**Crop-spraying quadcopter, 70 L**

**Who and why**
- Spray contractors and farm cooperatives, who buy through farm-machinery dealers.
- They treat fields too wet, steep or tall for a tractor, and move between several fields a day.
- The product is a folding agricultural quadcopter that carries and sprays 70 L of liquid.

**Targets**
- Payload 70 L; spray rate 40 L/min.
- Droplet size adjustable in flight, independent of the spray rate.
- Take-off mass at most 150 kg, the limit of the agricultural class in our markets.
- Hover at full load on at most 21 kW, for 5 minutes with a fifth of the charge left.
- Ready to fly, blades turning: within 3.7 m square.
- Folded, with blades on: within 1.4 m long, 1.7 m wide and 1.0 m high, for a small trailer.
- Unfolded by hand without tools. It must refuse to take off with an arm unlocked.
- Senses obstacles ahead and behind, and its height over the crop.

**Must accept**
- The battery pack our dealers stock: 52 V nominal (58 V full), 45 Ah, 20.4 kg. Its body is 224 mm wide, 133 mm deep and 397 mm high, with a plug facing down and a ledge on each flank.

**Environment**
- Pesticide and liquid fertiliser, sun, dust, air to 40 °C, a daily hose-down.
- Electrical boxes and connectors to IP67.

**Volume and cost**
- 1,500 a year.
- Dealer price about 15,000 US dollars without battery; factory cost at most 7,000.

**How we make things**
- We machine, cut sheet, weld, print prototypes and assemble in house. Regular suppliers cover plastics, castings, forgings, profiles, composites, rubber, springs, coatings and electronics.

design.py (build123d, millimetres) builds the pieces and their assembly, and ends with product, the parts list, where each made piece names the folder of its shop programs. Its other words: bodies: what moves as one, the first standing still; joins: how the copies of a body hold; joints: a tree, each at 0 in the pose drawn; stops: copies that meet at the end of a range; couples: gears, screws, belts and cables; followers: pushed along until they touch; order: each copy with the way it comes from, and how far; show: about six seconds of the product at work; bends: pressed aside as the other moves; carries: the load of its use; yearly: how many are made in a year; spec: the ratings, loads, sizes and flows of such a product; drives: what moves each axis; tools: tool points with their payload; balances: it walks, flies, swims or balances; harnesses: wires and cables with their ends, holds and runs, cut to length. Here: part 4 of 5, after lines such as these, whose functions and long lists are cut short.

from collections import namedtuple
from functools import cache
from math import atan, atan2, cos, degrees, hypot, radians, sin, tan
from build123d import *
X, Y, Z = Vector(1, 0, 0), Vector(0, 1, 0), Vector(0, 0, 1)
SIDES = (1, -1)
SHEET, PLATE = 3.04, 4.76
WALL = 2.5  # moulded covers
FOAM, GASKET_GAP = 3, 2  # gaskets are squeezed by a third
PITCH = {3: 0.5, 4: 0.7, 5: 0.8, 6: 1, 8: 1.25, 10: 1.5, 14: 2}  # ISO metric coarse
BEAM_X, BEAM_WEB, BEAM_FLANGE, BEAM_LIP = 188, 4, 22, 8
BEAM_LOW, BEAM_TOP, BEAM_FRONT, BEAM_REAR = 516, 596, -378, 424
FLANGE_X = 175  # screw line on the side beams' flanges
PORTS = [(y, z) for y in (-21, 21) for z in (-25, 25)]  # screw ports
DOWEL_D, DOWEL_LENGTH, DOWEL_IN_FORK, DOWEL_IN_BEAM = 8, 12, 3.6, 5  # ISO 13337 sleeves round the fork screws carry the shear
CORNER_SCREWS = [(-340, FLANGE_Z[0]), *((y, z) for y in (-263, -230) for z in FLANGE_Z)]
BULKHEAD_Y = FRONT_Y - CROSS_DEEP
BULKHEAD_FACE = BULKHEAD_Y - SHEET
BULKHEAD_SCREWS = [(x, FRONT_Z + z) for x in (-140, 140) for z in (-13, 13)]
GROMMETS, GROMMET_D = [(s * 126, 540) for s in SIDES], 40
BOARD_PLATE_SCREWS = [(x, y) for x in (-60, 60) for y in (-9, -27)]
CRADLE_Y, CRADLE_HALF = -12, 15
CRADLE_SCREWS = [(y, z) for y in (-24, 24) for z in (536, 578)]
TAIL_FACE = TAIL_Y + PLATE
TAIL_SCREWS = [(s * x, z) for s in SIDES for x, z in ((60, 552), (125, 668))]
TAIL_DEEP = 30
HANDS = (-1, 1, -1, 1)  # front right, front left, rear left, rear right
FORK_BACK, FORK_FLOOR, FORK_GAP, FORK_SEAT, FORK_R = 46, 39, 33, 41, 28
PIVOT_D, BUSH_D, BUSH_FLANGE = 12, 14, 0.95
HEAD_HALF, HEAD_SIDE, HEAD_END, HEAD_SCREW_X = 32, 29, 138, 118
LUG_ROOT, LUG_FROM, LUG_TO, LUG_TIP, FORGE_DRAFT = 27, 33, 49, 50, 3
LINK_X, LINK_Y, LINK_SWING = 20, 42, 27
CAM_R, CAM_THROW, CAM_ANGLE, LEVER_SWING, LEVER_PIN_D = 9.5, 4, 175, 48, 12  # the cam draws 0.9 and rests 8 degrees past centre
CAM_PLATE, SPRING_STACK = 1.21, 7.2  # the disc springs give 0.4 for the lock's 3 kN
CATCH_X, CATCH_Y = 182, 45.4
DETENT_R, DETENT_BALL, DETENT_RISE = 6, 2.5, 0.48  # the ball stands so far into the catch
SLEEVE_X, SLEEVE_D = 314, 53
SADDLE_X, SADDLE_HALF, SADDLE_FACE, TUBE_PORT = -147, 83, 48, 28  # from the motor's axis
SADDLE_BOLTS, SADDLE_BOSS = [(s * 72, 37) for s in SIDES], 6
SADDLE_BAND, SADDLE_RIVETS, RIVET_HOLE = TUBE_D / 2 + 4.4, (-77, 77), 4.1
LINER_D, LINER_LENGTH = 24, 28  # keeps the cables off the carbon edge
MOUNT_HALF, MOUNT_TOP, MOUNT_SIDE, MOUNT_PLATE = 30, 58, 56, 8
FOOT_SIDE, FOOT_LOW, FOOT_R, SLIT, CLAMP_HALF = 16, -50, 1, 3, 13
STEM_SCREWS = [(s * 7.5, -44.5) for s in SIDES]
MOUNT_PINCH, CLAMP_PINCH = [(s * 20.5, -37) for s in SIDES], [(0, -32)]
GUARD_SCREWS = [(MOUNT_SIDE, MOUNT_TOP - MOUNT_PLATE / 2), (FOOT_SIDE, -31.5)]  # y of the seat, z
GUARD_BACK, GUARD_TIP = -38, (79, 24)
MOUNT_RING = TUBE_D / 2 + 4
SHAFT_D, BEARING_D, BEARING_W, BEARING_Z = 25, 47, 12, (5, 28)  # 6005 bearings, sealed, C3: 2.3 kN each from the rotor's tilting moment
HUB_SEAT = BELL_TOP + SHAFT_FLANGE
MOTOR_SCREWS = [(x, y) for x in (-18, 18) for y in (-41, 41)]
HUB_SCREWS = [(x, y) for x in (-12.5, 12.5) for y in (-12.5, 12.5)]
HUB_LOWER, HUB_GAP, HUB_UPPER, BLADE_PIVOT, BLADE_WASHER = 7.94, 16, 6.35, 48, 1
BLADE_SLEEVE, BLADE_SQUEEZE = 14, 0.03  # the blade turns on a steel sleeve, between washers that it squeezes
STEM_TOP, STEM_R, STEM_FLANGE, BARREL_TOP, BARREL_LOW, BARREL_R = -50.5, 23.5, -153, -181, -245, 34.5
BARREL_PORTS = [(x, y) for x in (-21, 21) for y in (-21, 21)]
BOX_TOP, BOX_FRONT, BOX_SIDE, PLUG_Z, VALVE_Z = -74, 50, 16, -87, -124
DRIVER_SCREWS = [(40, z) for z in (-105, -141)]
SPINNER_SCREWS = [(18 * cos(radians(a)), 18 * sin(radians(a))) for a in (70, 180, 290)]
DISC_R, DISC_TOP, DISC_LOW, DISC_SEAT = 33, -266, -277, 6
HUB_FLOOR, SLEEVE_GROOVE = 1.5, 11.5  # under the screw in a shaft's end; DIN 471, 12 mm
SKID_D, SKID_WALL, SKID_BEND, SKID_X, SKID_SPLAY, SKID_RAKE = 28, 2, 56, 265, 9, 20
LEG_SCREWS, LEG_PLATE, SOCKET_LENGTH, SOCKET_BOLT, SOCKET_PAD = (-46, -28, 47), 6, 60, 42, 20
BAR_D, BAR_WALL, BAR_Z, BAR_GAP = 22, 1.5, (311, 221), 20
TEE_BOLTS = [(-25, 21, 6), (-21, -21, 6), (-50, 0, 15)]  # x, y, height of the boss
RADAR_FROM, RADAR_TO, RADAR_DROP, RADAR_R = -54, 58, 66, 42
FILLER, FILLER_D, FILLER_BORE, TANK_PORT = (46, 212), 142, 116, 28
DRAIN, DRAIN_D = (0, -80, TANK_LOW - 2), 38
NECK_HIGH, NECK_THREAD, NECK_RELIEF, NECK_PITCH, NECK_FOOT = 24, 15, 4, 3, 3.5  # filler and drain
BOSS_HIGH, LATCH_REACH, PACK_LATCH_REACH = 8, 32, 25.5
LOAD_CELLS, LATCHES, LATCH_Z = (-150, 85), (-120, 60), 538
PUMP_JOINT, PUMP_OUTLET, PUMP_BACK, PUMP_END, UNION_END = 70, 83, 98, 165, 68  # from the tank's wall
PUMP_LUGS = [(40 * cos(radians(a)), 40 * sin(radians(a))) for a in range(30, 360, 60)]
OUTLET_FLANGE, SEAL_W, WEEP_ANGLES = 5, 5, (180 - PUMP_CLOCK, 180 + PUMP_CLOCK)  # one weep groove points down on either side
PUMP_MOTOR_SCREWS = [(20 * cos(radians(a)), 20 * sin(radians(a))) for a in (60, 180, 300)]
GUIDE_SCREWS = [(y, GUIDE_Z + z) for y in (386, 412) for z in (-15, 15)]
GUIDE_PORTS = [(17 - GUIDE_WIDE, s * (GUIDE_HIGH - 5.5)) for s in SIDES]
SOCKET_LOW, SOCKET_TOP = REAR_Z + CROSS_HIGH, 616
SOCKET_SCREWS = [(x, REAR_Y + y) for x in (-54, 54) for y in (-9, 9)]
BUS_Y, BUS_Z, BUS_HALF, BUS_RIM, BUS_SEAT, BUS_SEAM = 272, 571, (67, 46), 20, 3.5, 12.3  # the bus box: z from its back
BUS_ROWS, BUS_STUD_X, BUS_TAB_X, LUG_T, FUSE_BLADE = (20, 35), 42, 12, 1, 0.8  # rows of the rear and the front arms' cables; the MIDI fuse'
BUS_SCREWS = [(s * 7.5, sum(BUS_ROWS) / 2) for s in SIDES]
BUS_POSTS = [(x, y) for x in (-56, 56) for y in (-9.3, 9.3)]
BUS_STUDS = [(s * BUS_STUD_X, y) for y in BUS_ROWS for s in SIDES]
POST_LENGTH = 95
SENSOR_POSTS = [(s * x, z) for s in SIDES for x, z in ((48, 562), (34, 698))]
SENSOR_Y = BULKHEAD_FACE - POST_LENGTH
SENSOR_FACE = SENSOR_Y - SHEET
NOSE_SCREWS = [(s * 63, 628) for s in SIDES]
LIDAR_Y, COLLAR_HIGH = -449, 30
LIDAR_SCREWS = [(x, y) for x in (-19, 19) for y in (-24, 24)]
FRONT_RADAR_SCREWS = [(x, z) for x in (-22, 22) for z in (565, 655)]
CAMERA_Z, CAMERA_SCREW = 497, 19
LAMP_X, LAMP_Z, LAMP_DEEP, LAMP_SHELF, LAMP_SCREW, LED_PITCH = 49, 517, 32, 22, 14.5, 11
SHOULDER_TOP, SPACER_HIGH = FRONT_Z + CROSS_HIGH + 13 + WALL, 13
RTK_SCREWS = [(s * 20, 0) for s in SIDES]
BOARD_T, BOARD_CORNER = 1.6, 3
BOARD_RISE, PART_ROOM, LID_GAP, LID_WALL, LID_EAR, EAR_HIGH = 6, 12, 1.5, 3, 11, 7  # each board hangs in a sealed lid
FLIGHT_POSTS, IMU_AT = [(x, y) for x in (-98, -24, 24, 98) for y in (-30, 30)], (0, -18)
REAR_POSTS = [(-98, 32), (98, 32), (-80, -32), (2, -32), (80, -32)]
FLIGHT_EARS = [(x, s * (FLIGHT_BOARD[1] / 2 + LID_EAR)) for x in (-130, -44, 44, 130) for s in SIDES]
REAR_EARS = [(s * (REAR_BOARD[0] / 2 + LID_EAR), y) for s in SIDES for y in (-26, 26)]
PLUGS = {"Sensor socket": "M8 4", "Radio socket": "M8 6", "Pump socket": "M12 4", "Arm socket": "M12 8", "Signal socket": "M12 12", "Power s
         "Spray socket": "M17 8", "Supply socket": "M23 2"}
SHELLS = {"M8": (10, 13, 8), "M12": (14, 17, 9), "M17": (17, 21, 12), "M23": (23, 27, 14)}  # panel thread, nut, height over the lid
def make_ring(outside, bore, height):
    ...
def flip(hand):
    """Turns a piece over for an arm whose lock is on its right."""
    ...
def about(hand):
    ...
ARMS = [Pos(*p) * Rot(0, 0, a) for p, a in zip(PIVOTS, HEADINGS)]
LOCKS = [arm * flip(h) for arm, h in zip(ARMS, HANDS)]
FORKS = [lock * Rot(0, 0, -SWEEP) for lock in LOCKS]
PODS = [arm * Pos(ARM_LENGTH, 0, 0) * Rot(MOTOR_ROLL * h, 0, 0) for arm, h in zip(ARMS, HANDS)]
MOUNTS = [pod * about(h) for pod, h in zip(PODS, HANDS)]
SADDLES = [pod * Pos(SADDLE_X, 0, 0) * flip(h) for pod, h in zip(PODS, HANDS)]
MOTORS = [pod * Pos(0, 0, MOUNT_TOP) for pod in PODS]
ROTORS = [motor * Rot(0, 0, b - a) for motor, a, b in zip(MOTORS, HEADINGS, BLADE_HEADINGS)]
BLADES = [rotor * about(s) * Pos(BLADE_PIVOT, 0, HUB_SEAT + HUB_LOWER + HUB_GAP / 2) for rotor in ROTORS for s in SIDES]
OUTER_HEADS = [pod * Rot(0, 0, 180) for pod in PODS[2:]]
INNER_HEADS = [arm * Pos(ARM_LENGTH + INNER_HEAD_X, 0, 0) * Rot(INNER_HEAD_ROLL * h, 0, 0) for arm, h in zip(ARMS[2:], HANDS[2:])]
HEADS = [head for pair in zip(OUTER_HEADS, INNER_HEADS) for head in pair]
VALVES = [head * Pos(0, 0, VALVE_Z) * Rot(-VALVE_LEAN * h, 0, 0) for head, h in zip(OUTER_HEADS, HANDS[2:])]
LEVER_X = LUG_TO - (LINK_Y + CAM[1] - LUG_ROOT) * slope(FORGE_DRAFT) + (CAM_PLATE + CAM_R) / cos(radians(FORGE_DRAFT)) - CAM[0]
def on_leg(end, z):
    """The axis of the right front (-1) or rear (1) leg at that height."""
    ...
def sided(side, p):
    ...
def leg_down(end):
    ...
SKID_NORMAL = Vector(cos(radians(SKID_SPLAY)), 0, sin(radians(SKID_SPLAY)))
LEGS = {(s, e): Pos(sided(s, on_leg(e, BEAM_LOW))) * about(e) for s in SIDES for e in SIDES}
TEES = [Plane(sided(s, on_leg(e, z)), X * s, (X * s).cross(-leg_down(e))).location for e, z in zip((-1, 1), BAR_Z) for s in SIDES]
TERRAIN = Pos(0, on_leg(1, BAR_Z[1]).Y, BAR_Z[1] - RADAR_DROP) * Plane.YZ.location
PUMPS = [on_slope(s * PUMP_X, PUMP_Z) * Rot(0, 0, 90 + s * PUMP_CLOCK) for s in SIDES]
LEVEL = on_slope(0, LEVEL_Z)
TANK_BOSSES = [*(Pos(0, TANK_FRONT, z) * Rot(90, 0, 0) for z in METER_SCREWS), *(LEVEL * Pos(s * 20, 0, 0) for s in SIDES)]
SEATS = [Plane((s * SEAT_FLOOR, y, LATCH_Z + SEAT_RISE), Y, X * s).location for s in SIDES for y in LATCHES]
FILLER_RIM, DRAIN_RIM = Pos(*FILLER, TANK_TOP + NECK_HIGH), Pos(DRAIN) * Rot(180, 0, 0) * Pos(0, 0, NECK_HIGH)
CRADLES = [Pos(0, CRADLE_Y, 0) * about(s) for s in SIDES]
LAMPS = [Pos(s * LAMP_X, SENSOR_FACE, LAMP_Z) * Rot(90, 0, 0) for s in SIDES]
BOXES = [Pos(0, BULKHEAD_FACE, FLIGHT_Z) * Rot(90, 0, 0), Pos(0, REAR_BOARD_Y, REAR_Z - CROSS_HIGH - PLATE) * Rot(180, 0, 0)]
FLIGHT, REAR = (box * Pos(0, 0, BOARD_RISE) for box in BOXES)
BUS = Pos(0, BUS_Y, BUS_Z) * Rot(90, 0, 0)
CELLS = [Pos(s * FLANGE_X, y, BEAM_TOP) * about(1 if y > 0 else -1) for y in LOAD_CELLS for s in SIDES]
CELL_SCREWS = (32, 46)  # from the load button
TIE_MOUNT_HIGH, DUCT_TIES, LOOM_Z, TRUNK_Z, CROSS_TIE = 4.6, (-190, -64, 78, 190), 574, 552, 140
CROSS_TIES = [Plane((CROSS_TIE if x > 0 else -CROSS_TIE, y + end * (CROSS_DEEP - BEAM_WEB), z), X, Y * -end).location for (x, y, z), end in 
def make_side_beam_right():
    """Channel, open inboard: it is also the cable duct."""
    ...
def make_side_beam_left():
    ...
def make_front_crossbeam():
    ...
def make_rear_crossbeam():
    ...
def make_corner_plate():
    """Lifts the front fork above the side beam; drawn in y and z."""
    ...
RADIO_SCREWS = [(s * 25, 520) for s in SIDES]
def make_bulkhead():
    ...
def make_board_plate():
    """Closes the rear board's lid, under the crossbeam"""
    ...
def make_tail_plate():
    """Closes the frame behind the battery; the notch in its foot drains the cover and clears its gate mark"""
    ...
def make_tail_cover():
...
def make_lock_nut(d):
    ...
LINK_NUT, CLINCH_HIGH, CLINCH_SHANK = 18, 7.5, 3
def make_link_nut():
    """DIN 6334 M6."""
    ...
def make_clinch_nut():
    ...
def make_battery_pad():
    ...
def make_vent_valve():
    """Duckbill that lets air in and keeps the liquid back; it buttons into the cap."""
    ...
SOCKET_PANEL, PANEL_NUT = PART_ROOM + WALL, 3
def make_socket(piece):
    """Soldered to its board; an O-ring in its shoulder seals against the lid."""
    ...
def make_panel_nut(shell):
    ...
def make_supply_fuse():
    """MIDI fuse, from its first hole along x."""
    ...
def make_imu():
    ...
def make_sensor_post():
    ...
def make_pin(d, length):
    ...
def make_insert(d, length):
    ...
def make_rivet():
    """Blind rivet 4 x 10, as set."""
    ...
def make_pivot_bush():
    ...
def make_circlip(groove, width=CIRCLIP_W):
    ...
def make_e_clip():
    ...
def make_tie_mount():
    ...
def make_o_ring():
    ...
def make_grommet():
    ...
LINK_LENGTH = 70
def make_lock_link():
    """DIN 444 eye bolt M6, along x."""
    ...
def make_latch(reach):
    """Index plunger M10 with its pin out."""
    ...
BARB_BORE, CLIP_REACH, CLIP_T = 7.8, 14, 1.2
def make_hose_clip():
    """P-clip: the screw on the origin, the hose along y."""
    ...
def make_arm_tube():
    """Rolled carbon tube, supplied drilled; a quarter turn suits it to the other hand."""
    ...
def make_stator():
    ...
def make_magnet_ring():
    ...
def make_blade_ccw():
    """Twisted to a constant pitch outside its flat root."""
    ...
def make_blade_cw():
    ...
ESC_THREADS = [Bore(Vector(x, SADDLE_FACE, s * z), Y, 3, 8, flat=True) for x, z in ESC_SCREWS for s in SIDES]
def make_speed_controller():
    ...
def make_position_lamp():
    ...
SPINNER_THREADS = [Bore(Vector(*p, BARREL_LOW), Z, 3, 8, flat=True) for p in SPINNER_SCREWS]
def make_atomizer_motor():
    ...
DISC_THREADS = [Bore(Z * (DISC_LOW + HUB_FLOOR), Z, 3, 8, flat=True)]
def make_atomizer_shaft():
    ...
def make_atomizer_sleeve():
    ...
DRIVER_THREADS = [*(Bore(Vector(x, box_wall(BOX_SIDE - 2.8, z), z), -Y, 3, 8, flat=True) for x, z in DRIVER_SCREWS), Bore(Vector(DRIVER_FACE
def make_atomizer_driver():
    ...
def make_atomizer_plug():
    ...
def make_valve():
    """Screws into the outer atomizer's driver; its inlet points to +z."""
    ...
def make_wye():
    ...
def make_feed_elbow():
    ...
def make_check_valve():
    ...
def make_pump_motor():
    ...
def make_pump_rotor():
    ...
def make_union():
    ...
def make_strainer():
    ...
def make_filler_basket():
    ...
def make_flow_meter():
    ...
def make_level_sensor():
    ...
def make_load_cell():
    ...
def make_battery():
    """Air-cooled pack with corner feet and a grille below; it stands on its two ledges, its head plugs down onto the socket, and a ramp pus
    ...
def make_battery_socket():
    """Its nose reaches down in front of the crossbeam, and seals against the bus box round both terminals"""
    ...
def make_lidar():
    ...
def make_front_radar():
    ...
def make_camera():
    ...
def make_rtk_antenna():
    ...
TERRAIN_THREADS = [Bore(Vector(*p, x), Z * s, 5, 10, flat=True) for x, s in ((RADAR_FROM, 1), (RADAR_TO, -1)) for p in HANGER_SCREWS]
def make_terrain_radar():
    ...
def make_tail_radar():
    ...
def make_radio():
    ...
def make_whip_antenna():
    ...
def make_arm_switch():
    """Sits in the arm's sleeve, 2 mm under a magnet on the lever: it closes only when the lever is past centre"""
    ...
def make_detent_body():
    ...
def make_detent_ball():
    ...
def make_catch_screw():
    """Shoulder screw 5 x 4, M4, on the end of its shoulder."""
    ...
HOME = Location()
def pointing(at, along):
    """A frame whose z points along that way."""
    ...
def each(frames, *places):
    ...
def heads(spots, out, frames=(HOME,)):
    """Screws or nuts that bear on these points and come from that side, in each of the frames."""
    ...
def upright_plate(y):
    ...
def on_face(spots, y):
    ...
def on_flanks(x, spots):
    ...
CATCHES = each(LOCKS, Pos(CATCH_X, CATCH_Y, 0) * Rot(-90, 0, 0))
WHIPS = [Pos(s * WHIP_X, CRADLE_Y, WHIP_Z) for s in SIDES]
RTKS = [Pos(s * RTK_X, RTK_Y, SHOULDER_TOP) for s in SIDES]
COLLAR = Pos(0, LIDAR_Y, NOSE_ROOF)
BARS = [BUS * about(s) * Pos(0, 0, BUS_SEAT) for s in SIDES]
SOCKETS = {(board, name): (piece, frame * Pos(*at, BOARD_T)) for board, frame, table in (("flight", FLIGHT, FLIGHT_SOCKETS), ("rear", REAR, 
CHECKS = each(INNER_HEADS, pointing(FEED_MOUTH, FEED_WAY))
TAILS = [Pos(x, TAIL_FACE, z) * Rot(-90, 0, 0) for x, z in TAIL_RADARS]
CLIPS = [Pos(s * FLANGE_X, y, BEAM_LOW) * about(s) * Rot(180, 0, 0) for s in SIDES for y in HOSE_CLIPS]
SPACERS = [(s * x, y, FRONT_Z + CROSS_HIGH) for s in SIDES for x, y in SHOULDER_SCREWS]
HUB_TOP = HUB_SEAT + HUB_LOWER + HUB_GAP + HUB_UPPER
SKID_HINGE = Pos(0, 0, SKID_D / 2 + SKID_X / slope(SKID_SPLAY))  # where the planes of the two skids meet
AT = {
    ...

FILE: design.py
    "Fuse insert": [BARS[0] * Pos(BUS_STUD_X, 0, PLATE)],
    "Lid insert": [BUS * Pos(*p, BUS_RIM + GASKET_GAP) for p in BUS_POSTS],
    "Cable seal": [BUS * Pos(s * (BUS_HALF[0] - 1.33), 0, BUS_SEAM) * flip(up) for up in (-1, 1) for s in SIDES],
    "Bus gasket": [BUS * Pos(0, 0, BUS_RIM + GASKET_GAP - FOAM)],
    "Bus lid": [BUS * Pos(0, 0, BUS_RIM + GASKET_GAP)],
    "Cradle": CRADLES,
    "Whip antenna": WHIPS,
    "Grommet": heads(on_face(GROMMETS, BULKHEAD_Y), -Y),
    "Hose clip": CLIPS,
    "Duct tie mount": [Plane((s * (BEAM_X - BEAM_WEB), y, z), Y, X * -s).location for z in (LOOM_Z, TRUNK_Z) for s in SIDES for y in DUCT_TIES],
    "Crossbeam tie mount": CROSS_TIES,
    "Skid": [HOME, SKID_HINGE * Rot(0, 2 * SKID_SPLAY, 0) * SKID_HINGE.inverse()],
    "Leg mount A": [LEGS[1, 1], LEGS[-1, -1]],
    "Leg mount B": [LEGS[1, -1], LEGS[-1, 1]],
    "Tee clamp": TEES,
    "Front crossbar": [Pos(0, on_leg(-1, BAR_Z[0]).Y, BAR_Z[0])],
    "Rear crossbar": [Pos(0, on_leg(1, BAR_Z[1]).Y, BAR_Z[1])],
    "Radar hanger": [TERRAIN * Pos(0, 0, x) for x in HANGER_X],
    "Terrain radar": [TERRAIN],
    "Fork": FORKS,
    "Fork dowel": heads([(DOWEL_IN_FORK - FORK_BACK, *p) for p in PORTS], -X, FORKS),
    "Pivot bush": each(ARMS, *(pointing(Z * s * FORK_GAP, Z * s) for s in SIDES)),
    "Pivot sleeve": heads([Z * FORK_SEAT], -Z, ARMS),
    "Pivot washer": heads([Z * (FORK_SEAT - SLEEVE_LENGTH)], -Z, ARMS),
    "Link pin": each(LOCKS, Pos(LINK_X, LINK_Y, -13)),
    "Link stop": each(LOCKS, Pos(LINK_STOP - Z * 12)),
    "Arm switch": each(LOCKS, Pos(HEAD_SCREW_X, HEAD_SIDE, 0) * Rot(-90, 0, 0)),
    "Arm magnet": heads([(HEAD_SCREW_X, LINK_Y + LEVER_UNDER, 0)], -Y, LOCKS),
    "Cam plate": each(LOCKS, Pos(LUG_TO, LUG_ROOT, 0) * Rot(0, 0, FORGE_DRAFT) * Rot(0, 90, 0)),

    "Arm head": LOCKS,
    "Lock link": each(LOCKS, Pos(LINK_X, LINK_Y, 0)),
    "Lever pin": each(LOCKS, Pos(LEVER_X, LINK_Y, 0)),
    "Lock spring": heads([(LEVER_X + NUT_SEAT, LINK_Y, 0)], X, LOCKS),
    "Link nut": heads([(LEVER_X + NUT_SEAT + SPRING_STACK, LINK_Y, 0)], X, LOCKS),
    "Lever bush": each(LOCKS, *(pointing((LEVER_X, LINK_Y, s * (LEVER_HALF - LEVER_BUSH - 0.6)), Z * s) for s in SIDES)),
    "Lever clip": each(LOCKS, Pos(LEVER_X, LINK_Y, LEVER_HALF + 0.05)),
    "Lock lever": each(LOCKS, Pos(LEVER_X, LINK_Y, 0)),
    "Catch ring": each(LOCKS, Plane.YZ.offset(CATCH_X - CATCH_RING_T / 2).location),
    "Catch": CATCHES,
    "Catch spring": each(CATCHES, Pos(0, 0, CATCH_T)),
    "Catch screw": CATCHES,
    **dict.fromkeys(("Detent body", "Detent ball"), each(CATCHES, Pos(0, DETENT_R, 0))),
    "Arm tube": [arm * Rot(45 * h - 45, 0, 0) for arm, h in zip(ARMS, HANDS)],
    "Wear sleeve": heads([X * (SLEEVE_X - 24)], X, ARMS),
    "Saddle half": [pod * Pos(SADDLE_X, 0, 0) * about(h) * Rot(0, a, 0) for pod, h in zip(PODS, HANDS) for a in (0, 180)],
    "Speed controller": SADDLES,
    "Port liner": heads([Y * (SADDLE_FACE - LINER_LENGTH)], Y, SADDLES),
    "Red position lamp": SADDLES[:2],
    "Green position lamp": SADDLES[2:],
    "Motor mount": MOUNTS,
    "Foot cap": PODS[:2],
    "Guard A": PODS,
    "Guard B": PODS,
    "Stator carrier": MOTORS,
    "Stator": MOTORS,
    "Bearing cap": MOTORS,
    "Bearing outer ring": each(MOTORS, *(Pos(0, 0, z) for z in BEARING_Z)),
    "Bearing inner ring": each(MOTORS, *(Pos(0, 0, z) for z in BEARING_Z)),
    "Circlip": each(ROTORS, Pos(0, 0, BEARING_Z[0] - SHAFT_CLIP_W + 0.05)),
    "Bearing spacer": each(MOTORS, Pos(0, 0, BEARING_Z[0] + BEARING_W)),
    "Motor shaft": ROTORS,
    "Bell": ROTORS,
    "Magnet ring": ROTORS,
    "Lower hub plate": each(ROTORS, Pos(0, 0, HUB_SEAT)),
    "Hub spacer": each(ROTORS, Pos(0, 0, HUB_SEAT + HUB_LOWER)),
    "Upper hub plate": each(ROTORS, Pos(0, 0, HUB_TOP - HUB_UPPER)),
    "Blade washer": each(BLADES, Pos(0, 0, -HUB_GAP / 2), Pos(0, 0, HUB_GAP / 2 - BLADE_WASHER)),
    "Blade sleeve": each(BLADES, Pos(0, 0, -HUB_GAP / 2)),
    "Nut washer": heads([(s * BLADE_PIVOT, 0, HUB_TOP) for s in SIDES], Z, ROTORS),
    "Blade nut": heads([(s * BLADE_PIVOT, 0, HUB_TOP + 2) for s in SIDES], Z, ROTORS),
    "Blade CW": BLADES[0:2] + BLADES[4:6],
    "Blade CCW": BLADES[2:4] + BLADES[6:8],
    "Atomizer clamp": INNER_HEADS,
    **dict.fromkeys(("Atomizer stem", "Atomizer barrel", "Feed cap", "Feed elbow", "Atomizer motor", "Atomizer shaft", "Atomizer sleeve", "Atomizer driver", "Atomizer plug", "Toothed disc", "Vaned disc"), HEADS),
    "Disc clip": each(HEADS, Pos(0, 0, DISC_TOP - 4.05)),
    "Valve": VALVES,
    "Wye": OUTER_HEADS,
    "Check valve": CHECKS,
    "Release collar": each(CHECKS, Pos(0, 0, 1), Pos(0, 0, 39)),
    **dict.fromkeys(("Filler neck", "Filler cap"), [FILLER_RIM]),
    **dict.fromkeys(("Drain neck", "Drain cap"), [DRAIN_RIM]),
    "Filler basket": [FILLER_RIM * Pos(0, 0, NECK_FOOT - NECK_HIGH)],
    "Cap gasket": [FILLER_RIM * Pos(0, 0, GASKET_GAP - FOAM)],
    "Drain gasket": [DRAIN_RIM * Pos(0, 0, GASKET_GAP - FOAM)],
    "Vent valve": [FILLER_RIM * Pos(0, 0, GASKET_GAP + CAP_WALL)],
    "Latch seat": SEATS,
    "Tank boss": TANK_BOSSES,
    "Tank latch": on_flanks(BEAM_X, [(y, LATCH_Z) for y in LATCHES]),
    "Load cell": CELLS,
    "Level sensor": [LEVEL],
    **dict.fromkeys(("Tank outlet", "Strainer", "Volute", "Impeller", "Pump motor", "Pump rotor"), PUMPS),
    "Pump O-ring": each(PUMPS, Pos(0, 0, PUMP_JOINT - 0.8)),
    "Backing ring": each(PUMPS, Pos(0, 0, PUMP_JOINT - OUTLET_FLANGE - PLATE)),
    "Shaft seal": each(PUMPS, Pos(0, 0, PUMP_BACK - 7)),
    "Sealing washer": heads([(*p, PUMP_BACK - 3) for p in PUMP_MOTOR_SCREWS], -Z, PUMPS),
    "Union": heads([Z * PUMP_OUTLET], X, PUMPS),
    "Flight board": [FLIGHT],
    "Rear board": [REAR],
    "IMU": [FLIGHT * Pos(*IMU_AT, BOARD_T)],
    **{piece: [place for kind, place in SOCKETS.values() if kind == piece] for piece in PLUGS},
    **{f"Panel nut M{d}": [place * Pos(0, 0, SOCKET_PANEL) for kind, place in SOCKETS.values() if shell_of(kind)[0] == d] for d, _, _ in SHELLS.values()},
    **dict.fromkeys(("Flight cover", "Flight gasket"), BOXES[:1]),
    **dict.fromkeys(("Rear cover", "Rear gasket"), BOXES[1:]),
    "Sensor post": heads(on_face(SENSOR_POSTS, BULKHEAD_FACE), -Y),
    "Sensor plate": [upright_plate(SENSOR_Y)],
    "Camera": [Pos(0, 0, CAMERA_Z) * upright_plate(SENSOR_FACE)],
    "Lamp housing": LAMPS,
    "Lamp board": each(LAMPS, Pos(0, 0, LAMP_SHELF)),
    "Lamp lens": each(LAMPS, Pos(0, 0, LAMP_DEEP - LENS_T)),
    "Lidar collar": [COLLAR],
    "Lidar": [COLLAR * Pos(0, 0, COLLAR_HIGH)],
    "Shoulder spacer": heads(SPACERS, Z),
    "RTK antenna": RTKS,
    **dict.fromkeys(("Side beam right", "Side beam left", "Tank", "Flow meter", "Battery", "Battery socket", "Radio", "Front radar", "Nose", "Shoulder right", "Shoulder left"), [HOME]),
    "Tee nut": heads([(x, y, -high) for x, y, high in TEE_BOLTS], -Z, TEES),
    "Saddle nut": heads([(*p, -SADDLE_BOSS) for p in SADDLE_BOLTS], -Z, SADDLES),
}
AT["Saddle rivet"] = heads([(x, 0, SADDLE_BAND) for x in SADDLE_RIVETS], Z, AT["Saddle half"])
SCREWS = {
    "Fork screw": ("ISO4762 M6x30", heads([(-FORK_FLOOR, *p) for p in PORTS], X, FORKS)),
    "Corner screw": ("ISO4762 M5x14", on_flanks(BEAM_X + PLATE, CORNER_SCREWS)),
    "Guide screw": ("ISO4762 M5x10", on_flanks(BEAM_X, GUIDE_SCREWS)),
    "Cradle screw": ("ISO4762 M4x8", heads([(BEAM_X + 3.43, *p) for p in CRADLE_SCREWS], X, CRADLES)),
    "Whip screw": ("ISO4762 M4x35", heads([Y * -CRADLE_HALF], -Y, WHIPS)),
    "Tail screw": ("ISO4762 M5x14", heads(on_face(GUIDE_PORTS, TAIL_FACE), Y, AT["Battery guide"])),
    "Tail cover screw": ("ISO4762 M4x40", heads(on_face(TAIL_SCREWS, TAIL_FACE + TAIL_DEEP + WALL), Y)),
    "Tail radar screw": ("ISO4762 M4x10", heads([(0, s * 31, 4) for s in SIDES], Z, TAILS)),
    "Bulkhead screw": ("ISO7380 M4x10", heads(on_face(BULKHEAD_SCREWS, BULKHEAD_FACE), -Y)),
    "Board plate screw": ("ISO7380 M4x10", heads([(*p, 0) for p in BOARD_PLATE_SCREWS], Z, BOXES[1:])),
    "Board screw": ("ISO7380 M3x6", [board * pointing((*p, 0), -Z) for board, posts in ((FLIGHT, FLIGHT_POSTS), (REAR, REAR_POSTS)) for p in posts]),
    "Cover screw": ("ISO4762 M3x10", [box * Pos(*p, EAR_HIGH) for box, ears in zip(BOXES, (FLIGHT_EARS, REAR_EARS)) for p in ears]),
    "Radio screw": ("ISO4762 M4x10", heads(on_face(RADIO_SCREWS, BULKHEAD_FACE), -Y)),
    "Socket screw": ("ISO4762 M4x10", heads([(*p, SOCKET_LOW + 5) for p in SOCKET_SCREWS], Z)),
    "Bus screw": ("ISO4762 M5x12", heads([(*p, PLATE) for p in BUS_SCREWS], Z, BARS)),
    "Terminal screw": ("ISO7380 M5x6", heads([(*p, PLATE + LUG_T) for p in BUS_STUDS], Z, BARS)),
    "Supply screw": ("ISO7380 M5x6", [BARS[0] * Pos(BUS_STUD_X, 0, PLATE + FUSE_BLADE + LUG_T), BARS[1] * Pos(BUS_TAB_X, 0, PLATE + LUG_T), BARS[0] * Pos(BUS_TAB_X, 0, PLATE + FUSE_BLADE)]),
    "Bus lid screw": ("ISO7380 M3x8", heads([(*p, WALL) for p in BUS_POSTS], Z, AT["Bus lid"])),
    "Post screw": ("ISO4762 M4x12", heads(on_face(SENSOR_POSTS, BULKHEAD_Y), Y)),
    "Sensor plate screw": ("ISO4762 M4x10", heads(on_face(SENSOR_POSTS, SENSOR_FACE), -Y)),
    "Sensor screw": ("ISO4762 M4x10", heads(on_face([*FRONT_RADAR_SCREWS, *CAMERA_SCREWS], SENSOR_Y), Y)),
    "Lamp screw": ("ISO4762 M3x30", heads([(*p, LAMP_SHELF + BOARD_T) for p in LAMP_POSTS], Z, LAMPS)),
    "Nose screw": ("ISO4762 M3x6", heads(on_face(NOSE_SCREWS, SENSOR_FACE - WALL), -Y)),
    "Lidar screw": ("ISO4762 M4x40", heads([(*p, -WALL) for p in LIDAR_SCREWS], -Z, [COLLAR])),
    "Shoulder screw": ("ISO4762 M4x20", heads([(x, y, SHOULDER_TOP) for x, y, _ in SPACERS], Z)),
    "RTK screw": ("ISO4762 M3x8", heads([(*p, -WALL) for p in RTK_SCREWS], -Z, RTKS)),
    "Leg screw": ("ISO4762 M5x12", heads([(s * FLANGE_X, on_leg(e, BEAM_LOW).Y + e * y, BEAM_LOW - LEG_PLATE) for s, e in LEGS for y in LEG_SCREWS], -Z)),
    "Leg bolt": ("ISO4762 M5x40", [pointing(sided(s, on_leg(e, BEAM_LOW) + leg_down(e) * SOCKET_BOLT + SKID_NORMAL * SOCKET_PAD), sided(s, SKID_NORMAL)) for s, e in LEGS]),
    "Tee screw": ("ISO4762 M4x20", heads(TEE_BOLTS[:2], Z, TEES)),
    "Tee bolt": ("ISO4762 M4x35", heads(TEE_BOLTS[2:], Z, TEES)),
    "Hanger bolt": ("ISO4762 M4x35", heads([(-HANGER_EYE, RADAR_DROP, HANGER_T / 2)], -X, AT["Radar hanger"])),
    "Hanger screw": ("ISO7380 M5x16", [TERRAIN * pointing(h.at - h.along * HANGER_T, -h.along) for h in TERRAIN_THREADS]),
    "Clip screw": ("ISO7380 M4x10", each(CLIPS, Pos(0, 0, 2 * CLIP_T))),
    "Cell screw": ("ISO4762 M5x20", heads([(0, y, 12) for y in CELL_SCREWS], Z, CELLS)),
    "Boss screw": ("TAPPING 3.5x9.5", each(TANK_BOSSES, Pos(0, 0, BOSS_HIGH + 3))),
    "Volute screw": ("ISO4762 M4x25", heads([(*p, PUMP_OUTLET) for p in PUMP_LUGS], Z, PUMPS)),
    "Pump motor screw": ("ISO4762 M3x10", each(AT["Sealing washer"], Pos(0, 0, 1))),
    "Impeller screw": ("ISO7380 M3x8", heads([Z * (IMPELLER_BACK - DISC_SEAT - HUB_FLOOR)], -Z, PUMPS)),
    "Disc screw": ("ISO7380 M3x8", heads([Z * DISC_LOW], -Z, HEADS)),
    "Pivot screw": ("ISO7380 M6x12", each(AT["Pivot washer"], Pos(0, 0, 1.6))),
    "Pin screw": ("ISO4026 M4x12", heads([Z * -15], -Z, AT["Lever pin"])),
    "Tube screw": ("ISO7380 M4x6", each(ARMS, *(pointing((HEAD_SCREW_X, 0, s * HEAD_SIDE), Z * s) for s in SIDES))),
    "Saddle screw": ("ISO4762 M4x20", heads([(*p, SADDLE_BOSS) for p in SADDLE_BOLTS], Z, SADDLES)),
    "Controller screw": ("ISO4762 M3x10", heads([h.at - Y * 3.33 for h in ESC_THREADS], -Y, SADDLES)),
    "Mount screw": ("ISO4762 M5x30", heads(on_face(MOUNT_PINCH, -FOOT_SIDE), -Y, MOUNTS)),
    "Mount key screw": ("ISO7380 M4x6", each(PODS, *(pointing(Y * s * MOUNT_RING, Y * s) for s in SIDES))),
    "Motor screw": ("ISO4762 M6x16", heads([(*p, -MOUNT_PLATE) for p in MOTOR_SCREWS], -Z, MOTORS)),
    "Guard screw": ("ISO4762 M4x10", each(PODS, *(pointing((0, s * (y + 3), z), Y * s) for s in SIDES for y, z in GUARD_SCREWS))),
    "Foot cap screw": ("ISO7380 M4x10", each(PODS[:2], *(pointing(h.at + h.along, -h.along) for h in FOOT_CAP_HOLES))),
    "Guard tip screw": ("TAPPING 3.5x13", heads(on_face([GUARD_TIP], 3), Y, PODS)),
    "Hub screw": ("ISO4762 M5x40", heads([(*p, HUB_TOP) for p in HUB_SCREWS], Z, ROTORS)),
    "Blade bolt": ("ISO10642 M10x45", heads([(s * BLADE_PIVOT, 0, HUB_SEAT) for s in SIDES], -Z, ROTORS)),
    "Clamp screw": ("ISO4762 M5x30", heads(on_face(CLAMP_PINCH, -FOOT_SIDE), -Y, INNER_HEADS)),
    "Stem screw": ("ISO4762 M4x12", each(HEADS, *(pointing((x, s * STEM_CHEEK, z), Y * s) for s in SIDES for x, z in STEM_SCREWS))),
    "Driver screw": ("ISO4762 M3x8", heads([(x, box_wall(BOX_SIDE, z - 2), z) for x, z in DRIVER_SCREWS], Y, HEADS)),
    "Barrel screw": ("ISO4762 M3x40", heads([(*p, STEM_FLANGE + FLANGE_T) for p in BARREL_PORTS], Z, HEADS)),
    "Feed cap screw": ("ISO4762 M3x10", heads([(*p, BARREL_LOW - 3) for p in BARREL_PORTS], -Z, HEADS)),
    "Atomizer motor screw": ("ISO4762 M3x8", heads([(*p, BARREL_LOW - 3) for p in SPINNER_SCREWS], -Z, HEADS)),
}
AT.update({name: places for name, (_, places) in SCREWS.items()})


def copies(name, piece=None):
    piece = piece or make_screw(SCREWS[name][0])
    return [place * piece for place in AT[name]]


if __name__ == "__main__":
    assembly = Compound(children=[
        *copies("Front crossbeam", make_front_crossbeam()),  # Front crossbeam
        *copies("Rear crossbeam", make_rear_crossbeam()),  # Rear crossbeam
        *copies("Corner plate", make_corner_plate()),  # Corner plate
        *copies("Bulkhead", make_bulkhead()),  # Bulkhead
        *copies("Board plate", make_board_plate()),  # Board plate
        *copies("Tail plate", make_tail_plate()),  # Tail plate
        *copies("Tail cover", make_tail_cover()),  # Tail cover
        *copies("Tail spacer", make_ring(10, 4.3, TAIL_DEEP)),  # Tail spacer
        *copies("Tail radar", make_tail_radar()),  # Tail radar
        *copies("Battery guide", make_battery_guide()),  # Battery guide
        *copies("Battery latch", make_latch(PACK_LATCH_REACH)),  # Battery latch
        *copies("Clinch nut", make_clinch_nut()),  # Clinch nut
        *copies("Battery pad", make_battery_pad()),  # Battery pad
        *copies("Bus bar", make_bus_bar()),  # Bus bar
        *copies("Bus box", make_bus_box()),  # Bus box
        *copies("Bus lid", make_bus_lid()),  # Bus lid
        *copies("Bus gasket", make_bus_gasket()),  # Bus gasket
        *copies("Cable seal", make_cable_seal()),  # Cable seal
        *copies("Supply fuse", make_supply_fuse()),  # Supply fuse
        *copies("Fuse insert", make_insert(5, 8)),  # Fuse insert
        *copies("Lid insert", make_insert(3, 6)),  # Lid insert
        *copies("Cradle", make_cradle()),  # Cradle
        *copies("Whip antenna", make_whip_antenna()),  # Whip antenna
        *copies("Grommet", make_grommet()),  # Grommet
        *copies("Hose clip", make_hose_clip()),  # Hose clip
        *copies("Duct tie mount", make_tie_mount()),  # Duct tie mount
        *copies("Crossbeam tie mount", make_tie_mount()),  # Crossbeam tie mount
        *copies("Skid", make_skid()),  # Skid
        *copies("Leg mount A", make_leg_mount_a()),  # Leg mount A
        *copies("Leg mount B", make_leg_mount_b()),  # Leg mount B
        *copies("Tee clamp", make_tee_clamp()),  # Tee clamp
        *copies("Front crossbar", make_front_crossbar()),  # Front crossbar
        *copies("Rear crossbar", make_rear_crossbar()),  # Rear crossbar
        *copies("Radar hanger", make_radar_hanger()),  # Radar hanger
        *copies("Terrain radar", make_terrain_radar()),  # Terrain radar
        *copies("Fork", make_fork()),  # Fork
        *copies("Fork dowel", make_ring(DOWEL_D, 6.5, DOWEL_LENGTH)),  # Fork dowel
        *copies("Pivot bush", make_pivot_bush()),  # Pivot bush
        *copies("Pivot sleeve", make_pivot_sleeve()),  # Pivot sleeve
        *copies("Pivot washer", make_ring(18, 6.4, 1.6)),  # Pivot washer
        *copies("Link pin", make_pin(6, 26)),  # Link pin
        *copies("Link stop", make_pin(4, 24)),  # Link stop
        *copies("Arm switch", make_arm_switch()),  # Arm switch
        *copies("Arm magnet", make_pin(6, 3)),  # Arm magnet
        *copies("Arm head", make_arm_head()),  # Arm head
        *copies("Cam plate", make_cam_plate()),  # Cam plate
        *copies("Lock link", make_lock_link()),  # Lock link
        *copies("Lever pin", make_lever_pin()),  # Lever pin
        *copies("Lever bush", make_ring(BUSH_D, LEVER_PIN_D, LEVER_BUSH)),  # Lever bush
        *copies("Lock spring", make_ring(12.5, 6.2, SPRING_STACK)),  # Lock spring
        *copies("Link nut", make_link_nut()),  # Link nut
        *copies("Lever clip", make_e_clip()),  # Lever clip
        *copies("Lock lever", make_lock_lever()),  # Lock lever
        *copies("Catch ring", make_catch_ring()),  # Catch ring
        *copies("Catch", make_catch()),  # Catch
        *copies("Catch spring", make_ring(10, 5.3, 0.7)),  # Catch spring
        *copies("Catch screw", make_catch_screw()),  # Catch screw
        *copies("Detent body", make_detent_body()),  # Detent body
        *copies("Detent ball", make_detent_ball()),  # Detent ball
        *copies("Arm tube", make_arm_tube()),  # Arm tube
        *copies("Wear sleeve", make_wear_sleeve()),  # Wear sleeve
        *copies("Saddle half", make_saddle_half()),  # Saddle half
        *copies("Saddle rivet", make_rivet()),  # Saddle rivet
        *copies("Port liner", make_ring(LINER_D, LINER_D - 2, LINER_LENGTH)),  # Port liner
        *copies("Speed controller", make_speed_controller()),  # Speed controller
        *copies("Red position lamp", make_position_lamp()),  # Red position lamp
        *copies("Green position lamp", make_position_lamp()),  # Green position lamp
        *copies("Motor mount", make_motor_mount()),  # Motor mount
        *copies("Foot cap", make_foot_cap()),  # Foot cap
        *copies("Guard A", make_guard_a()),  # Guard A
        *copies("Guard B", make_guard_b()),  # Guard B
        *copies("Stator carrier", make_stator_carrier()),  # Stator carrier
        *copies("Stator", make_stator()),  # Stator
        *copies("Bearing cap", make_bearing_cap()),  # Bearing cap
        *copies("Bearing outer ring", make_ring(BEARING_D, 32.4, BEARING_W)),  # Bearing outer ring
        *copies("Bearing inner ring", make_ring(32, SHAFT_D, BEARING_W)),  # Bearing inner ring
        *copies("Bearing spacer", make_ring(30, SHAFT_D + 0.1, BEARING_Z[1] - BEARING_Z[0] - BEARING_W)),  # Bearing spacer
        *copies("Circlip", make_circlip(CIRCLIP_GROOVE, SHAFT_CLIP_W)),  # Circlip
        *copies("Motor shaft", make_motor_shaft()),  # Motor shaft
        *copies("Bell", make_bell()),  # Bell
        *copies("Magnet ring", make_magnet_ring()),  # Magnet ring
        *copies("Lower hub plate", make_lower_hub_plate()),  # Lower hub plate
        *copies("Hub spacer", make_hub_spacer()),  # Hub spacer
        *copies("Upper hub plate", make_upper_hub_plate()),  # Upper hub plate
        *copies("Blade washer", make_ring(34, BLADE_SLEEVE + 0.2, BLADE_WASHER)),  # Blade washer
        *copies("Blade sleeve", make_ring(BLADE_SLEEVE, 10.1, HUB_GAP)),  # Blade sleeve
        *copies("Nut washer", make_ring(20, 10.5, 2)),  # Nut washer
        *copies("Blade nut", make_lock_nut(10)),  # Blade nut
        *copies("Blade CW", make_blade_cw()),  # Blade CW
        *copies("Blade CCW", make_blade_ccw()),  # Blade CCW
        *copies("Atomizer clamp", make_atomizer_clamp()),  # Atomizer clamp
        *copies("Atomizer stem", make_atomizer_stem()),  # Atomizer stem
        *copies("Atomizer barrel", make_atomizer_barrel()),  # Atomizer barrel
        *copies("Feed cap", make_feed_cap()),  # Feed cap
        *copies("Feed elbow", make_feed_elbow()),  # Feed elbow
        *copies("Atomizer motor", make_atomizer_motor()),  # Atomizer motor
        *copies("Atomizer shaft", make_atomizer_shaft()),  # Atomizer shaft
        *copies("Atomizer sleeve", make_atomizer_sleeve()),  # Atomizer sleeve
        *copies("Atomizer driver", make_atomizer_driver()),  # Atomizer driver
        *copies("Atomizer plug", make_atomizer_plug()),  # Atomizer plug
        *copies("Toothed disc", make_toothed_disc()),  # Toothed disc
        *copies("Vaned disc", make_vaned_disc()),  # Vaned disc
        *copies("Disc clip", make_circlip(SLEEVE_GROOVE)),  # Disc clip
        *copies("Valve", make_valve()),  # Valve
        *copies("Wye", make_wye()),  # Wye
        *copies("Check valve", make_check_valve()),  # Check valve
        *copies("Release collar", make_ring(18, 13, 10)),  # Release collar
        *copies("Filler cap", make_filler_cap()),  # Filler cap
        *copies("Cap gasket", make_ring(FILLER_D + 0.6, FILLER_D - 16, FOAM)),  # Cap gasket
        *copies("Filler neck", make_filler_neck()),  # Filler neck
        *copies("Filler basket", make_filler_basket()),  # Filler basket
        *copies("Drain neck", make_drain_neck()),  # Drain neck
        *copies("Drain cap", make_drain_cap()),  # Drain cap
        *copies("Drain gasket", make_ring(DRAIN_D + 0.6, DRAIN_D - 16, FOAM)),  # Drain gasket
        *copies("Latch seat", make_latch_seat()),  # Latch seat
        *copies("Vent valve", make_vent_valve()),  # Vent valve
        *copies("Tank boss", make_tank_boss()),  # Tank boss
        *copies("Tank latch", make_latch(LATCH_REACH)),  # Tank latch
        *copies("Load cell", make_load_cell()),  # Load cell
        *copies("Level sensor", make_level_sensor()),  # Level sensor
        *copies("Tank outlet", make_tank_outlet()),  # Tank outlet
        *copies("Backing ring", make_backing_ring()),  # Backing ring
        *copies("Strainer", make_strainer()),  # Strainer
        *copies("Volute", make_volute()),  # Volute
        *copies("Impeller", make_impeller()),  # Impeller
        *copies("Pump motor", make_pump_motor()),  # Pump motor
        *copies("Pump rotor", make_pump_rotor()),  # Pump rotor
        *copies("Pump O-ring", make_o_ring()),  # Pump O-ring
        *copies("Shaft seal", make_ring(16, 6, SEAL_W)),  # Shaft seal
        *copies("Sealing washer", make_ring(7, 3.05, 1)),  # Sealing washer
        *copies("Union", make_union()),  # Union
        *copies("Flight board", make_flight_board()),  # Flight board
        *copies("Rear board", make_rear_board()),  # Rear board
        *copies("Flight cover", make_flight_cover()),  # Flight cover
        *copies("Rear cover", make_rear_cover()),  # Rear cover
        *copies("Flight gasket", make_flight_gasket()),  # Flight gasket
        *copies("Rear gasket", make_rear_gasket()),  # Rear gasket
        *copies("IMU", make_imu()),  # IMU

        *copies("Sensor socket", make_socket("Sensor socket")),  # Sensor socket
        *copies("Radio socket", make_socket("Radio socket")),  # Radio socket
        *copies("Pump socket", make_socket("Pump socket")),  # Pump socket
        *copies("Arm socket", make_socket("Arm socket")),  # Arm socket
        *copies("Signal socket", make_socket("Signal socket")),  # Signal socket
        *copies("Power socket", make_socket("Power socket")),  # Power socket
        *copies("Spray socket", make_socket("Spray socket")),  # Spray socket
        *copies("Supply socket", make_socket("Supply socket")),  # Supply socket
        *copies("Panel nut M10", make_panel_nut("M8")),  # Panel nut M10
        *copies("Panel nut M14", make_panel_nut("M12")),  # Panel nut M14
        *copies("Panel nut M17", make_panel_nut("M17")),  # Panel nut M17
        *copies("Panel nut M23", make_panel_nut("M23")),  # Panel nut M23
        *copies("Sensor post", make_sensor_post()),  # Sensor post
        *copies("Sensor plate", make_sensor_plate()),  # Sensor plate
        *copies("Camera", make_camera()),  # Camera
        *copies("Lamp housing", make_lamp_housing()),  # Lamp housing
        *copies("Lamp board", make_lamp_board()),  # Lamp board
        *copies("Lamp lens", make_lamp_lens()),  # Lamp lens
        *copies("Lidar collar", make_lidar_collar()),  # Lidar collar
        *copies("Lidar", make_lidar()),  # Lidar
        *copies("Shoulder spacer", make_ring(10, 4.3, SPACER_HIGH)),  # Shoulder spacer
        *copies("RTK antenna", make_rtk_antenna()),  # RTK antenna
        *copies("Side beam right", make_side_beam_right()),  # Side beam right
        *copies("Side beam left", make_side_beam_left()),  # Side beam left
        *copies("Tank", make_tank()),  # Tank
        *copies("Flow meter", make_flow_meter()),  # Flow meter
        *copies("Battery", make_battery()),  # Battery
        *copies("Battery socket", make_battery_socket()),  # Battery socket
        *copies("Radio", make_radio()),  # Radio
        *copies("Front radar", make_front_radar()),  # Front radar
        *copies("Nose", make_nose()),  # Nose
        *copies("Shoulder right", make_shoulder_right()),  # Shoulder right
        *copies("Shoulder left", make_shoulder_left()),  # Shoulder left
        *copies("Tee nut", make_lock_nut(4)),  # Tee nut
        *copies("Saddle nut", make_lock_nut(4)),  # Saddle nut
        *copies("Fork screw"),  # Fork screw
        *copies("Corner screw"),  # Corner screw
        *copies("Guide screw"),  # Guide screw
        *copies("Cradle screw"),  # Cradle screw
        *copies("Whip screw"),  # Whip screw
        *copies("Tail screw"),  # Tail screw
        *copies("Tail cover screw"),  # Tail cover screw
        *copies("Tail radar screw"),  # Tail radar screw
        *copies("Bulkhead screw"),  # Bulkhead screw
        *copies("Board plate screw"),  # Board plate screw
        *copies("Board screw"),  # Board screw
        *copies("Radio screw"),  # Radio screw
        *copies("Socket screw"),  # Socket screw
        *copies("Bus screw"),  # Bus screw
        *copies("Terminal screw"),  # Terminal screw
        *copies("Cover screw"),  # Cover screw
        *copies("Post screw"),  # Post screw
        *copies("Supply screw"),  # Supply screw
        *copies("Bus lid screw"),  # Bus lid screw
        *copies("Sensor plate screw"),  # Sensor plate screw
        *copies("Sensor screw"),  # Sensor screw
        *copies("Lamp screw"),  # Lamp screw
        *copies("Nose screw"),  # Nose screw
        *copies("Lidar screw"),  # Lidar screw
        *copies("Shoulder screw"),  # Shoulder screw
        *copies("RTK screw"),  # RTK screw
        *copies("Leg screw"),  # Leg screw
        *copies("Leg bolt"),  # Leg bolt
        *copies("Tee screw"),  # Tee screw
        *copies("Tee bolt"),  # Tee bolt
        *copies("Hanger bolt"),  # Hanger bolt
        *copies("Hanger screw"),  # Hanger screw
        *copies("Clip screw"),  # Clip screw
        *copies("Cell screw"),  # Cell screw
        *copies("Boss screw"),  # Boss screw
        *copies("Volute screw"),  # Volute screw
        *copies("Pump motor screw"),  # Pump motor screw
        *copies("Impeller screw"),  # Impeller screw
        *copies("Disc screw"),  # Disc screw
        *copies("Pivot screw"),  # Pivot screw
        *copies("Pin screw"),  # Pin screw
        *copies("Tube screw"),  # Tube screw
        *copies("Saddle screw"),  # Saddle screw
        *copies("Controller screw"),  # Controller screw
        *copies("Mount screw"),  # Mount screw
        *copies("Mount key screw"),  # Mount key screw
        *copies("Motor screw"),  # Motor screw
        *copies("Guard screw"),  # Guard screw
        *copies("Foot cap screw"),  # Foot cap screw
        *copies("Guard tip screw"),  # Guard tip screw
        *copies("Hub screw"),  # Hub screw
        *copies("Blade bolt"),  # Blade bolt
        *copies("Clamp screw"),  # Clamp screw
        *copies("Stem screw"),  # Stem screw
        *copies("Driver screw"),  # Driver screw
        *copies("Barrel screw"),  # Barrel screw
        *copies("Feed cap screw"),  # Feed cap screw
        *copies("Atomizer motor screw"),  # Atomizer motor screw
    ])


# ================================================================ product
def names(*pieces):
    return [f"{piece}-{k + 1}" for piece in pieces for k in range(len(AT[piece]))]


def share(k, count, *pieces):
    """The copies that belong to the k-th of so many like sub-assemblies."""
    return [name for piece in pieces for n in [len(AT[piece]) // count] for name in names(piece)[k * n:(k + 1) * n]]


def place_of(copy):
    piece, _, number = copy.rpartition("-")
    return AT[piece][int(number) - 1]


def socket_copy(board, name):
    piece = SOCKETS[board, name][0]
    return f"{piece}-{[key for key in SOCKETS if SOCKETS[key][0] == piece].index((board, name)) + 1}"


def made(material, finish, *pieces, **more):
    return {piece: {"folder": piece.lower().replace(" ", "_"), "material": material, "finish": finish, **more} for piece in pieces}


def thread(male, d, pitch, start, end):
    return {"male": male, "d": d, "pitch": pitch, "from": start, "to": end}


def unit(name, finish, grams, holes=(), **more):
    threads = {"threads": [thread(False, h.d, PITCH.get(h.d, 1), h.at, h.at + h.along * h.depth) for h in holes]} if holes else {}
    return {"bought": name, "finish": finish, "grams": grams, **threads, **more}


BLACK, DARK, GREY, BLUE, WHITE, ORANGE = "#1c1c1d paint", "#262627 plastic", "#7d8081 plastic", "#17468f plastic", "#dedacd plastic", "#e8701a plastic"
ANODISED = "#1c1c1d anodised"
MOTOR_SET = "frameless outrunner motor set 138 x 24, 45 rpm/V, 58 V, 5.5 kW, 12 kW peak"
CONTROLLER = "potted FOC speed controller 58 V, 120 A, 260 A peak, CAN in and out, PWM backup, with position lamp"
SPINNER = "sealed brushless atomizer motor 58 V 250 W with coaxial reversing planetary gearbox"
PUMP_MOTOR = "sealed brushless pump motor 58 V 180 W with CAN driver"
SCREW_GRADES = {"Fork screw": "10.9 zinc flake with locking patch", "Pin screw": "A2 with nylon tip and locking patch",
                "Bus lid screw": "A2 with sealing patch",
                **dict.fromkeys(("Bulkhead screw", "Board plate screw", "Clip screw", "Foot cap screw"), "A2 with locking and sealing patch"),  # one screw serves all four
                **dict.fromkeys(("Tee screw", "Tee bolt", "Saddle screw", "Blade bolt", "Boss screw", "Guard tip screw"), "A2")}  # these have lock nuts, or cut their thread
CHECK_VALVE = "push-in check valve 10 mm"
DETENT = "ball plunger M4 x 9, slot, stainless, 12 to 22 N"

PIECES = {
    **made("aluminium 6061-T6", ANODISED, "Side beam right", "Side beam left", "Front crossbeam", "Rear crossbeam", "Corner plate", "Bulkhead", "Board plate", "Tail plate", "Sensor plate",
           "Front crossbar", "Rear crossbar", "Radar hanger", "Fork", "Arm head", "Atomizer clamp", "Lower hub plate", "Upper hub plate", "Hub spacer", "Catch ring", "Backing ring"),
    **made("aluminium 6061-T6", BLACK, "Skid"),
    **made("aluminium 6061-T6", "aluminium", "Motor mount", "Bearing cap"),
    **made("aluminium 6063-T6", ANODISED, "Battery guide"),
    **made("aluminium 6063-T6", "#38393a anodised", "Atomizer barrel"),
    **made("aluminium A380", BLACK, "Leg mount A", "Leg mount B", "Tee clamp", "Stator carrier", "Bell", "Flight cover", "Rear cover", "Lamp housing"),
    **made("alloy steel 42CrMo4", BLACK, "Lock lever"),
    **made("stainless steel 420", "stainless steel", "Pivot sleeve", "Lever pin"),
    **made("stainless steel 303", "stainless steel", "Motor shaft"),
    **made("stainless spring steel 301", "stainless steel", "Cam plate"),
    **made("copper", "tin", "Bus bar"),
    **made("PBT-GF30 V0", DARK, "Bus box", "Bus lid"),
    **made("rubber EPDM", "black rubber", "Cable seal"),
    **made("foam", "black rubber", "Flight gasket", "Rear gasket", "Bus gasket"),  # closed-cell EPDM
    **made("PA6-GF30", DARK, "Cradle", "Guard A", "Guard B", "Foot cap", "Saddle half", "Atomizer stem", "Feed cap", "Toothed disc"),
    **made("PA6-GF30", "#57534c plastic", "Vaned disc"),
    **made("PA6", ORANGE, "Catch"),
    **made("PP-GF30", DARK, "Impeller", "Volute"),
    **made("HDPE", WHITE, "Tank", "Tank boss", "Latch seat", "Filler neck", "Drain neck"),
    **made("HDPE", DARK, "Tank outlet"),
    **made("PP", "#8b8b88 plastic", "Filler cap"),
    **made("PP", DARK, "Drain cap"),
    **made("ASA", BLUE, "Nose", "Lidar collar", "Tail cover"),
    **made("ASA", GREY, "Shoulder right", "Shoulder left"),
    **made("acrylic", "clear", "Lamp lens"),
    **made("FR4", "black plastic", "Flight board", "Rear board", "Lamp board"),
    **{name: {"bought": f"{size} {SCREW_GRADES.get(name, 'A2 with locking patch')}"} for name, (size, _) in SCREWS.items()},
    "Tee nut": {"bought": "ISO10511 M4 stainless"},
    "Saddle nut": {"bought": "ISO10511 M4 stainless"},
    "Blade nut": {"bought": "ISO7040 M10 stainless"},  # tightened onto the sleeve
    "Nut washer": {"bought": "ISO7089 M10 stainless", "finish": "stainless steel"},
    "Pivot washer": unit("large washer ISO 7093 6.4 x 18 x 1.6, stainless", "stainless steel", 3),
    "Lever clip": {"bought": "DIN6799 8"},
    "Link pin": {"bought": "ISO2338 6x26"},
    "Link stop": {"bought": "ISO2338 4x24"},
    "Fork dowel": unit("slotted spring pin ISO 13337 8 x 12, light duty, stainless", "stainless steel", 1.6),
    "Catch spring": unit("wave spring washer 5.3 x 10, stainless, 30 N at 0.5 mm", "stainless steel", 0.1, material="stainless spring steel 301", flexible=True),
    "Arm magnet": {"bought": "MAGNET 6x3"},
    "Pump O-ring": {"bought": "ORING 60x2", "material": "rubber FKM"},
    "Bearing outer ring": {"bought": "BEARING 6005"},
    "Bearing inner ring": {"bought": "BEARING 6005"},
    "Bearing spacer": unit("ground steel spacer ring 25 x 30 x 11", "steel", 18),  # backs the upper inner ring while the shaft is pressed in
    "Circlip": unit("shaft circlip DIN 471 25 x 1.2", "blackened steel", 2, material="spring steel", flexible=True),
    "Pivot bush": unit("flanged plain bush 12 x 14 x 7, flange 20, PTFE-lined bronze", "bronze", 4, material="phosphor bronze"),
    "Lever bush": unit("wrapped plain bush 12 x 14 x 8, PTFE-lined bronze", "bronze", 3, material="phosphor bronze"),
    "Lock spring": unit("stack of disc springs DIN 2093 A 12.5 x 6.2 x 0.7, two packs of five, stainless, 3 kN at 0.4 mm", "stainless steel", 5),
    "Detent body": unit(DETENT, "stainless steel", 0.7, threads=[thread(True, 4, 0.7, [0, 0, -9], [0, 0, 0])]),
    "Detent ball": unit(DETENT, "stainless steel", 0.06),
    "Lock link": unit("eye bolt DIN 444 M6 x 60, grade 10.9, black zinc flake", "blackened steel", 18, threads=[thread(True, 6, 1, [LINK_LENGTH - 18, 0, 0], [LINK_LENGTH, 0, 0])]),
    "Link nut": unit("coupling nut DIN 6334 M6 x 18, stainless, with locking patch", "stainless steel", 8, threads=[thread(False, 6, 1, [0, 0, 0], [0, 0, LINK_NUT])]),
    "Clinch nut": unit("self-clinching nut M10, stainless", "stainless steel", 11, threads=[thread(False, 10, 1.5, [0, 0, -CLINCH_SHANK], [0, 0, CLINCH_HIGH])]),
    "Battery pad": unit("self-adhesive nylon slide pad 30 x 24 x 6", DARK, 4, material="PA6"),
    "Cap gasket": unit("closed-cell EPDM foam gasket 142.6 x 126 x 3", "black rubber", 2, material="foam"),
    "Drain gasket": unit("closed-cell EPDM foam gasket 38.6 x 22 x 3", "black rubber", 0.4, material="foam"),
    "Filler basket": unit("sprayer basket strainer 110 x 110, 50 mesh", WHITE, 35, material="PP"),
    "Vent valve": unit("duckbill vent valve for a 12 mm hole, FKM", "black rubber", 2, material="rubber FKM"),
    "Sealing washer": unit("bonded sealing washer M3, stainless with FKM lip", "stainless steel", 0.3),
    "Disc clip": unit("shaft circlip DIN 471 12 x 1, stainless", "stainless steel", 0.5, material="stainless spring steel 301", flexible=True),
    "Catch screw": unit("shoulder screw 5 x 4, M4, stainless", "stainless steel", 3, threads=[thread(True, 4, 0.7, [0, 0, 0], [0, 0, -7])]),
    "Fuse insert": {"bought": "INSERT M5x8"},
    "Lid insert": {"bought": "INSERT M3x6"},
    "Supply fuse": unit("bolt-down MIDI fuse 70 V 40 A", ORANGE, 5),
    "IMU": unit("vibration-damped inertial module, two gyros and accelerometers, 3.3 V, SPI", BLACK, 14),
    **{piece: unit(f"panel socket {plug} poles, IP67, for a board", "nickel", round(d * d / 16), threads=[thread(True, d, 1, [0, 0, PART_ROOM], [0, 0, SOCKET_PANEL + proud])])
       for piece, plug in PLUGS.items() for d, _, proud in [shell_of(piece)]},
    **{f"Panel nut M{d}": unit(f"panel nut M{d} x 1, nickel-plated brass", "nickel", round(d / 5), threads=[thread(False, d, 1, [0, 0, 0], [0, 0, PANEL_NUT])]) for d, _, _ in SHELLS.values()},
    "Sensor post": unit("hexagon standoff M4 x 95, 10 across, aluminium", BLACK, 21, threads=[thread(False, 4, 0.7, [0, 0, z], [0, 0, z + 14]) for z in (0, POST_LENGTH - 14)]),
    "Blade washer": unit("PTFE friction washer 14.2 x 34 x 1", "#d9d9d4 plastic", 2, material="PTFE"),
    "Blade sleeve": unit("hardened and ground stainless spacer sleeve 10.1 x 14 x 16", "stainless steel", 9),
    "Shoulder spacer": unit("aluminium spacer 4.3 x 10 x 13", "aluminium", 2),
    "Tail spacer": unit("aluminium spacer 4.3 x 10 x 30", "aluminium", 5),
    "Tank latch": unit("stainless index plunger M10, pin 6, long body", BLACK, 28, threads=[thread(True, 10, 1.5, [0, 0, 0], [0, 0, 8 - LATCH_REACH])]),
    "Battery latch": unit("stainless index plunger M10, pin 6", BLACK, 20, threads=[thread(True, 10, 1.5, [0, 0, 0], [0, 0, 8 - PACK_LATCH_REACH])]),
    "Grommet": unit("rubber grommet for a 40 mm hole, 40 x 32, 3 mm panel", "black rubber", 8, material="rubber EPDM"),
    "Hose clip": unit("black nylon hose clip for 12 mm, M4 screw", DARK, 1, material="PA6"),
    "Saddle rivet": unit("blind rivet 4 x 10, dome, stainless A2, grip 4.5 to 6.5", "stainless steel", 1.3, set=True),
    "Port liner": unit("nylon insulating bush 22 x 24 x 28", DARK, 2, material="PA6"),
    **dict.fromkeys(("Duct tie mount", "Crossbeam tie mount"), unit("adhesive cable tie mount 19 x 19", DARK, 1, material="PA6")),
    "Shaft seal": unit("pressure shaft seal 6 x 16 x 5, PTFE lip in FKM, 10 bar, runs dry", "black rubber", 2, material="rubber FKM"),
    "Wear sleeve": unit("EPDM cold-shrink sleeve 50 x 1.5 x 48", "#2b2b2b rubber", 14, material="rubber EPDM"),
    "Arm tube": unit("rolled carbon fibre tube 50 x 46 x 793", "#272625 plastic", 370),
    "Blade CCW": unit("63 inch folding carbon propeller blade, CCW", "#2c2c2d plastic", 380),
    "Blade CW": unit("63 inch folding carbon propeller blade, CW", "#2c2c2d plastic", 380),
    "Stator": unit(MOTOR_SET, "copper", 1450),
    "Magnet ring": unit(MOTOR_SET, BLACK, 690),
    "Speed controller": unit(CONTROLLER, BLACK, 860, ESC_THREADS),
    "Red position lamp": unit(CONTROLLER, "#f0564c plastic", 10),
    "Green position lamp": unit(CONTROLLER, "#9fd9a0 plastic", 10),
    "Atomizer motor": unit(SPINNER, "aluminium", 470, SPINNER_THREADS),
    "Atomizer shaft": unit(SPINNER, "stainless steel", 18, DISC_THREADS),
    "Atomizer sleeve": unit(SPINNER, "stainless steel", 55),
    "Atomizer driver": unit("potted brushless driver 58 V 10 A, CAN", DARK, 70, DRIVER_THREADS),
    "Atomizer plug": unit("sealed push-pull plug, 4 pins, 10 A", ORANGE, 12),
    "Valve": unit("solenoid valve 58 V 8 W, normally closed, 10 mm, FKM", DARK, 130, threads=[thread(True, 12, 1, [40, 0, 0], [49, 0, 0])]),
    "Wye": unit("plug-in Y fitting 10 mm", "#55585a plastic", 16),
    "Feed elbow": unit("plug-in elbow fitting 8 to 10 mm", DARK, 4),
    "Check valve": unit(CHECK_VALVE, DARK, 18),
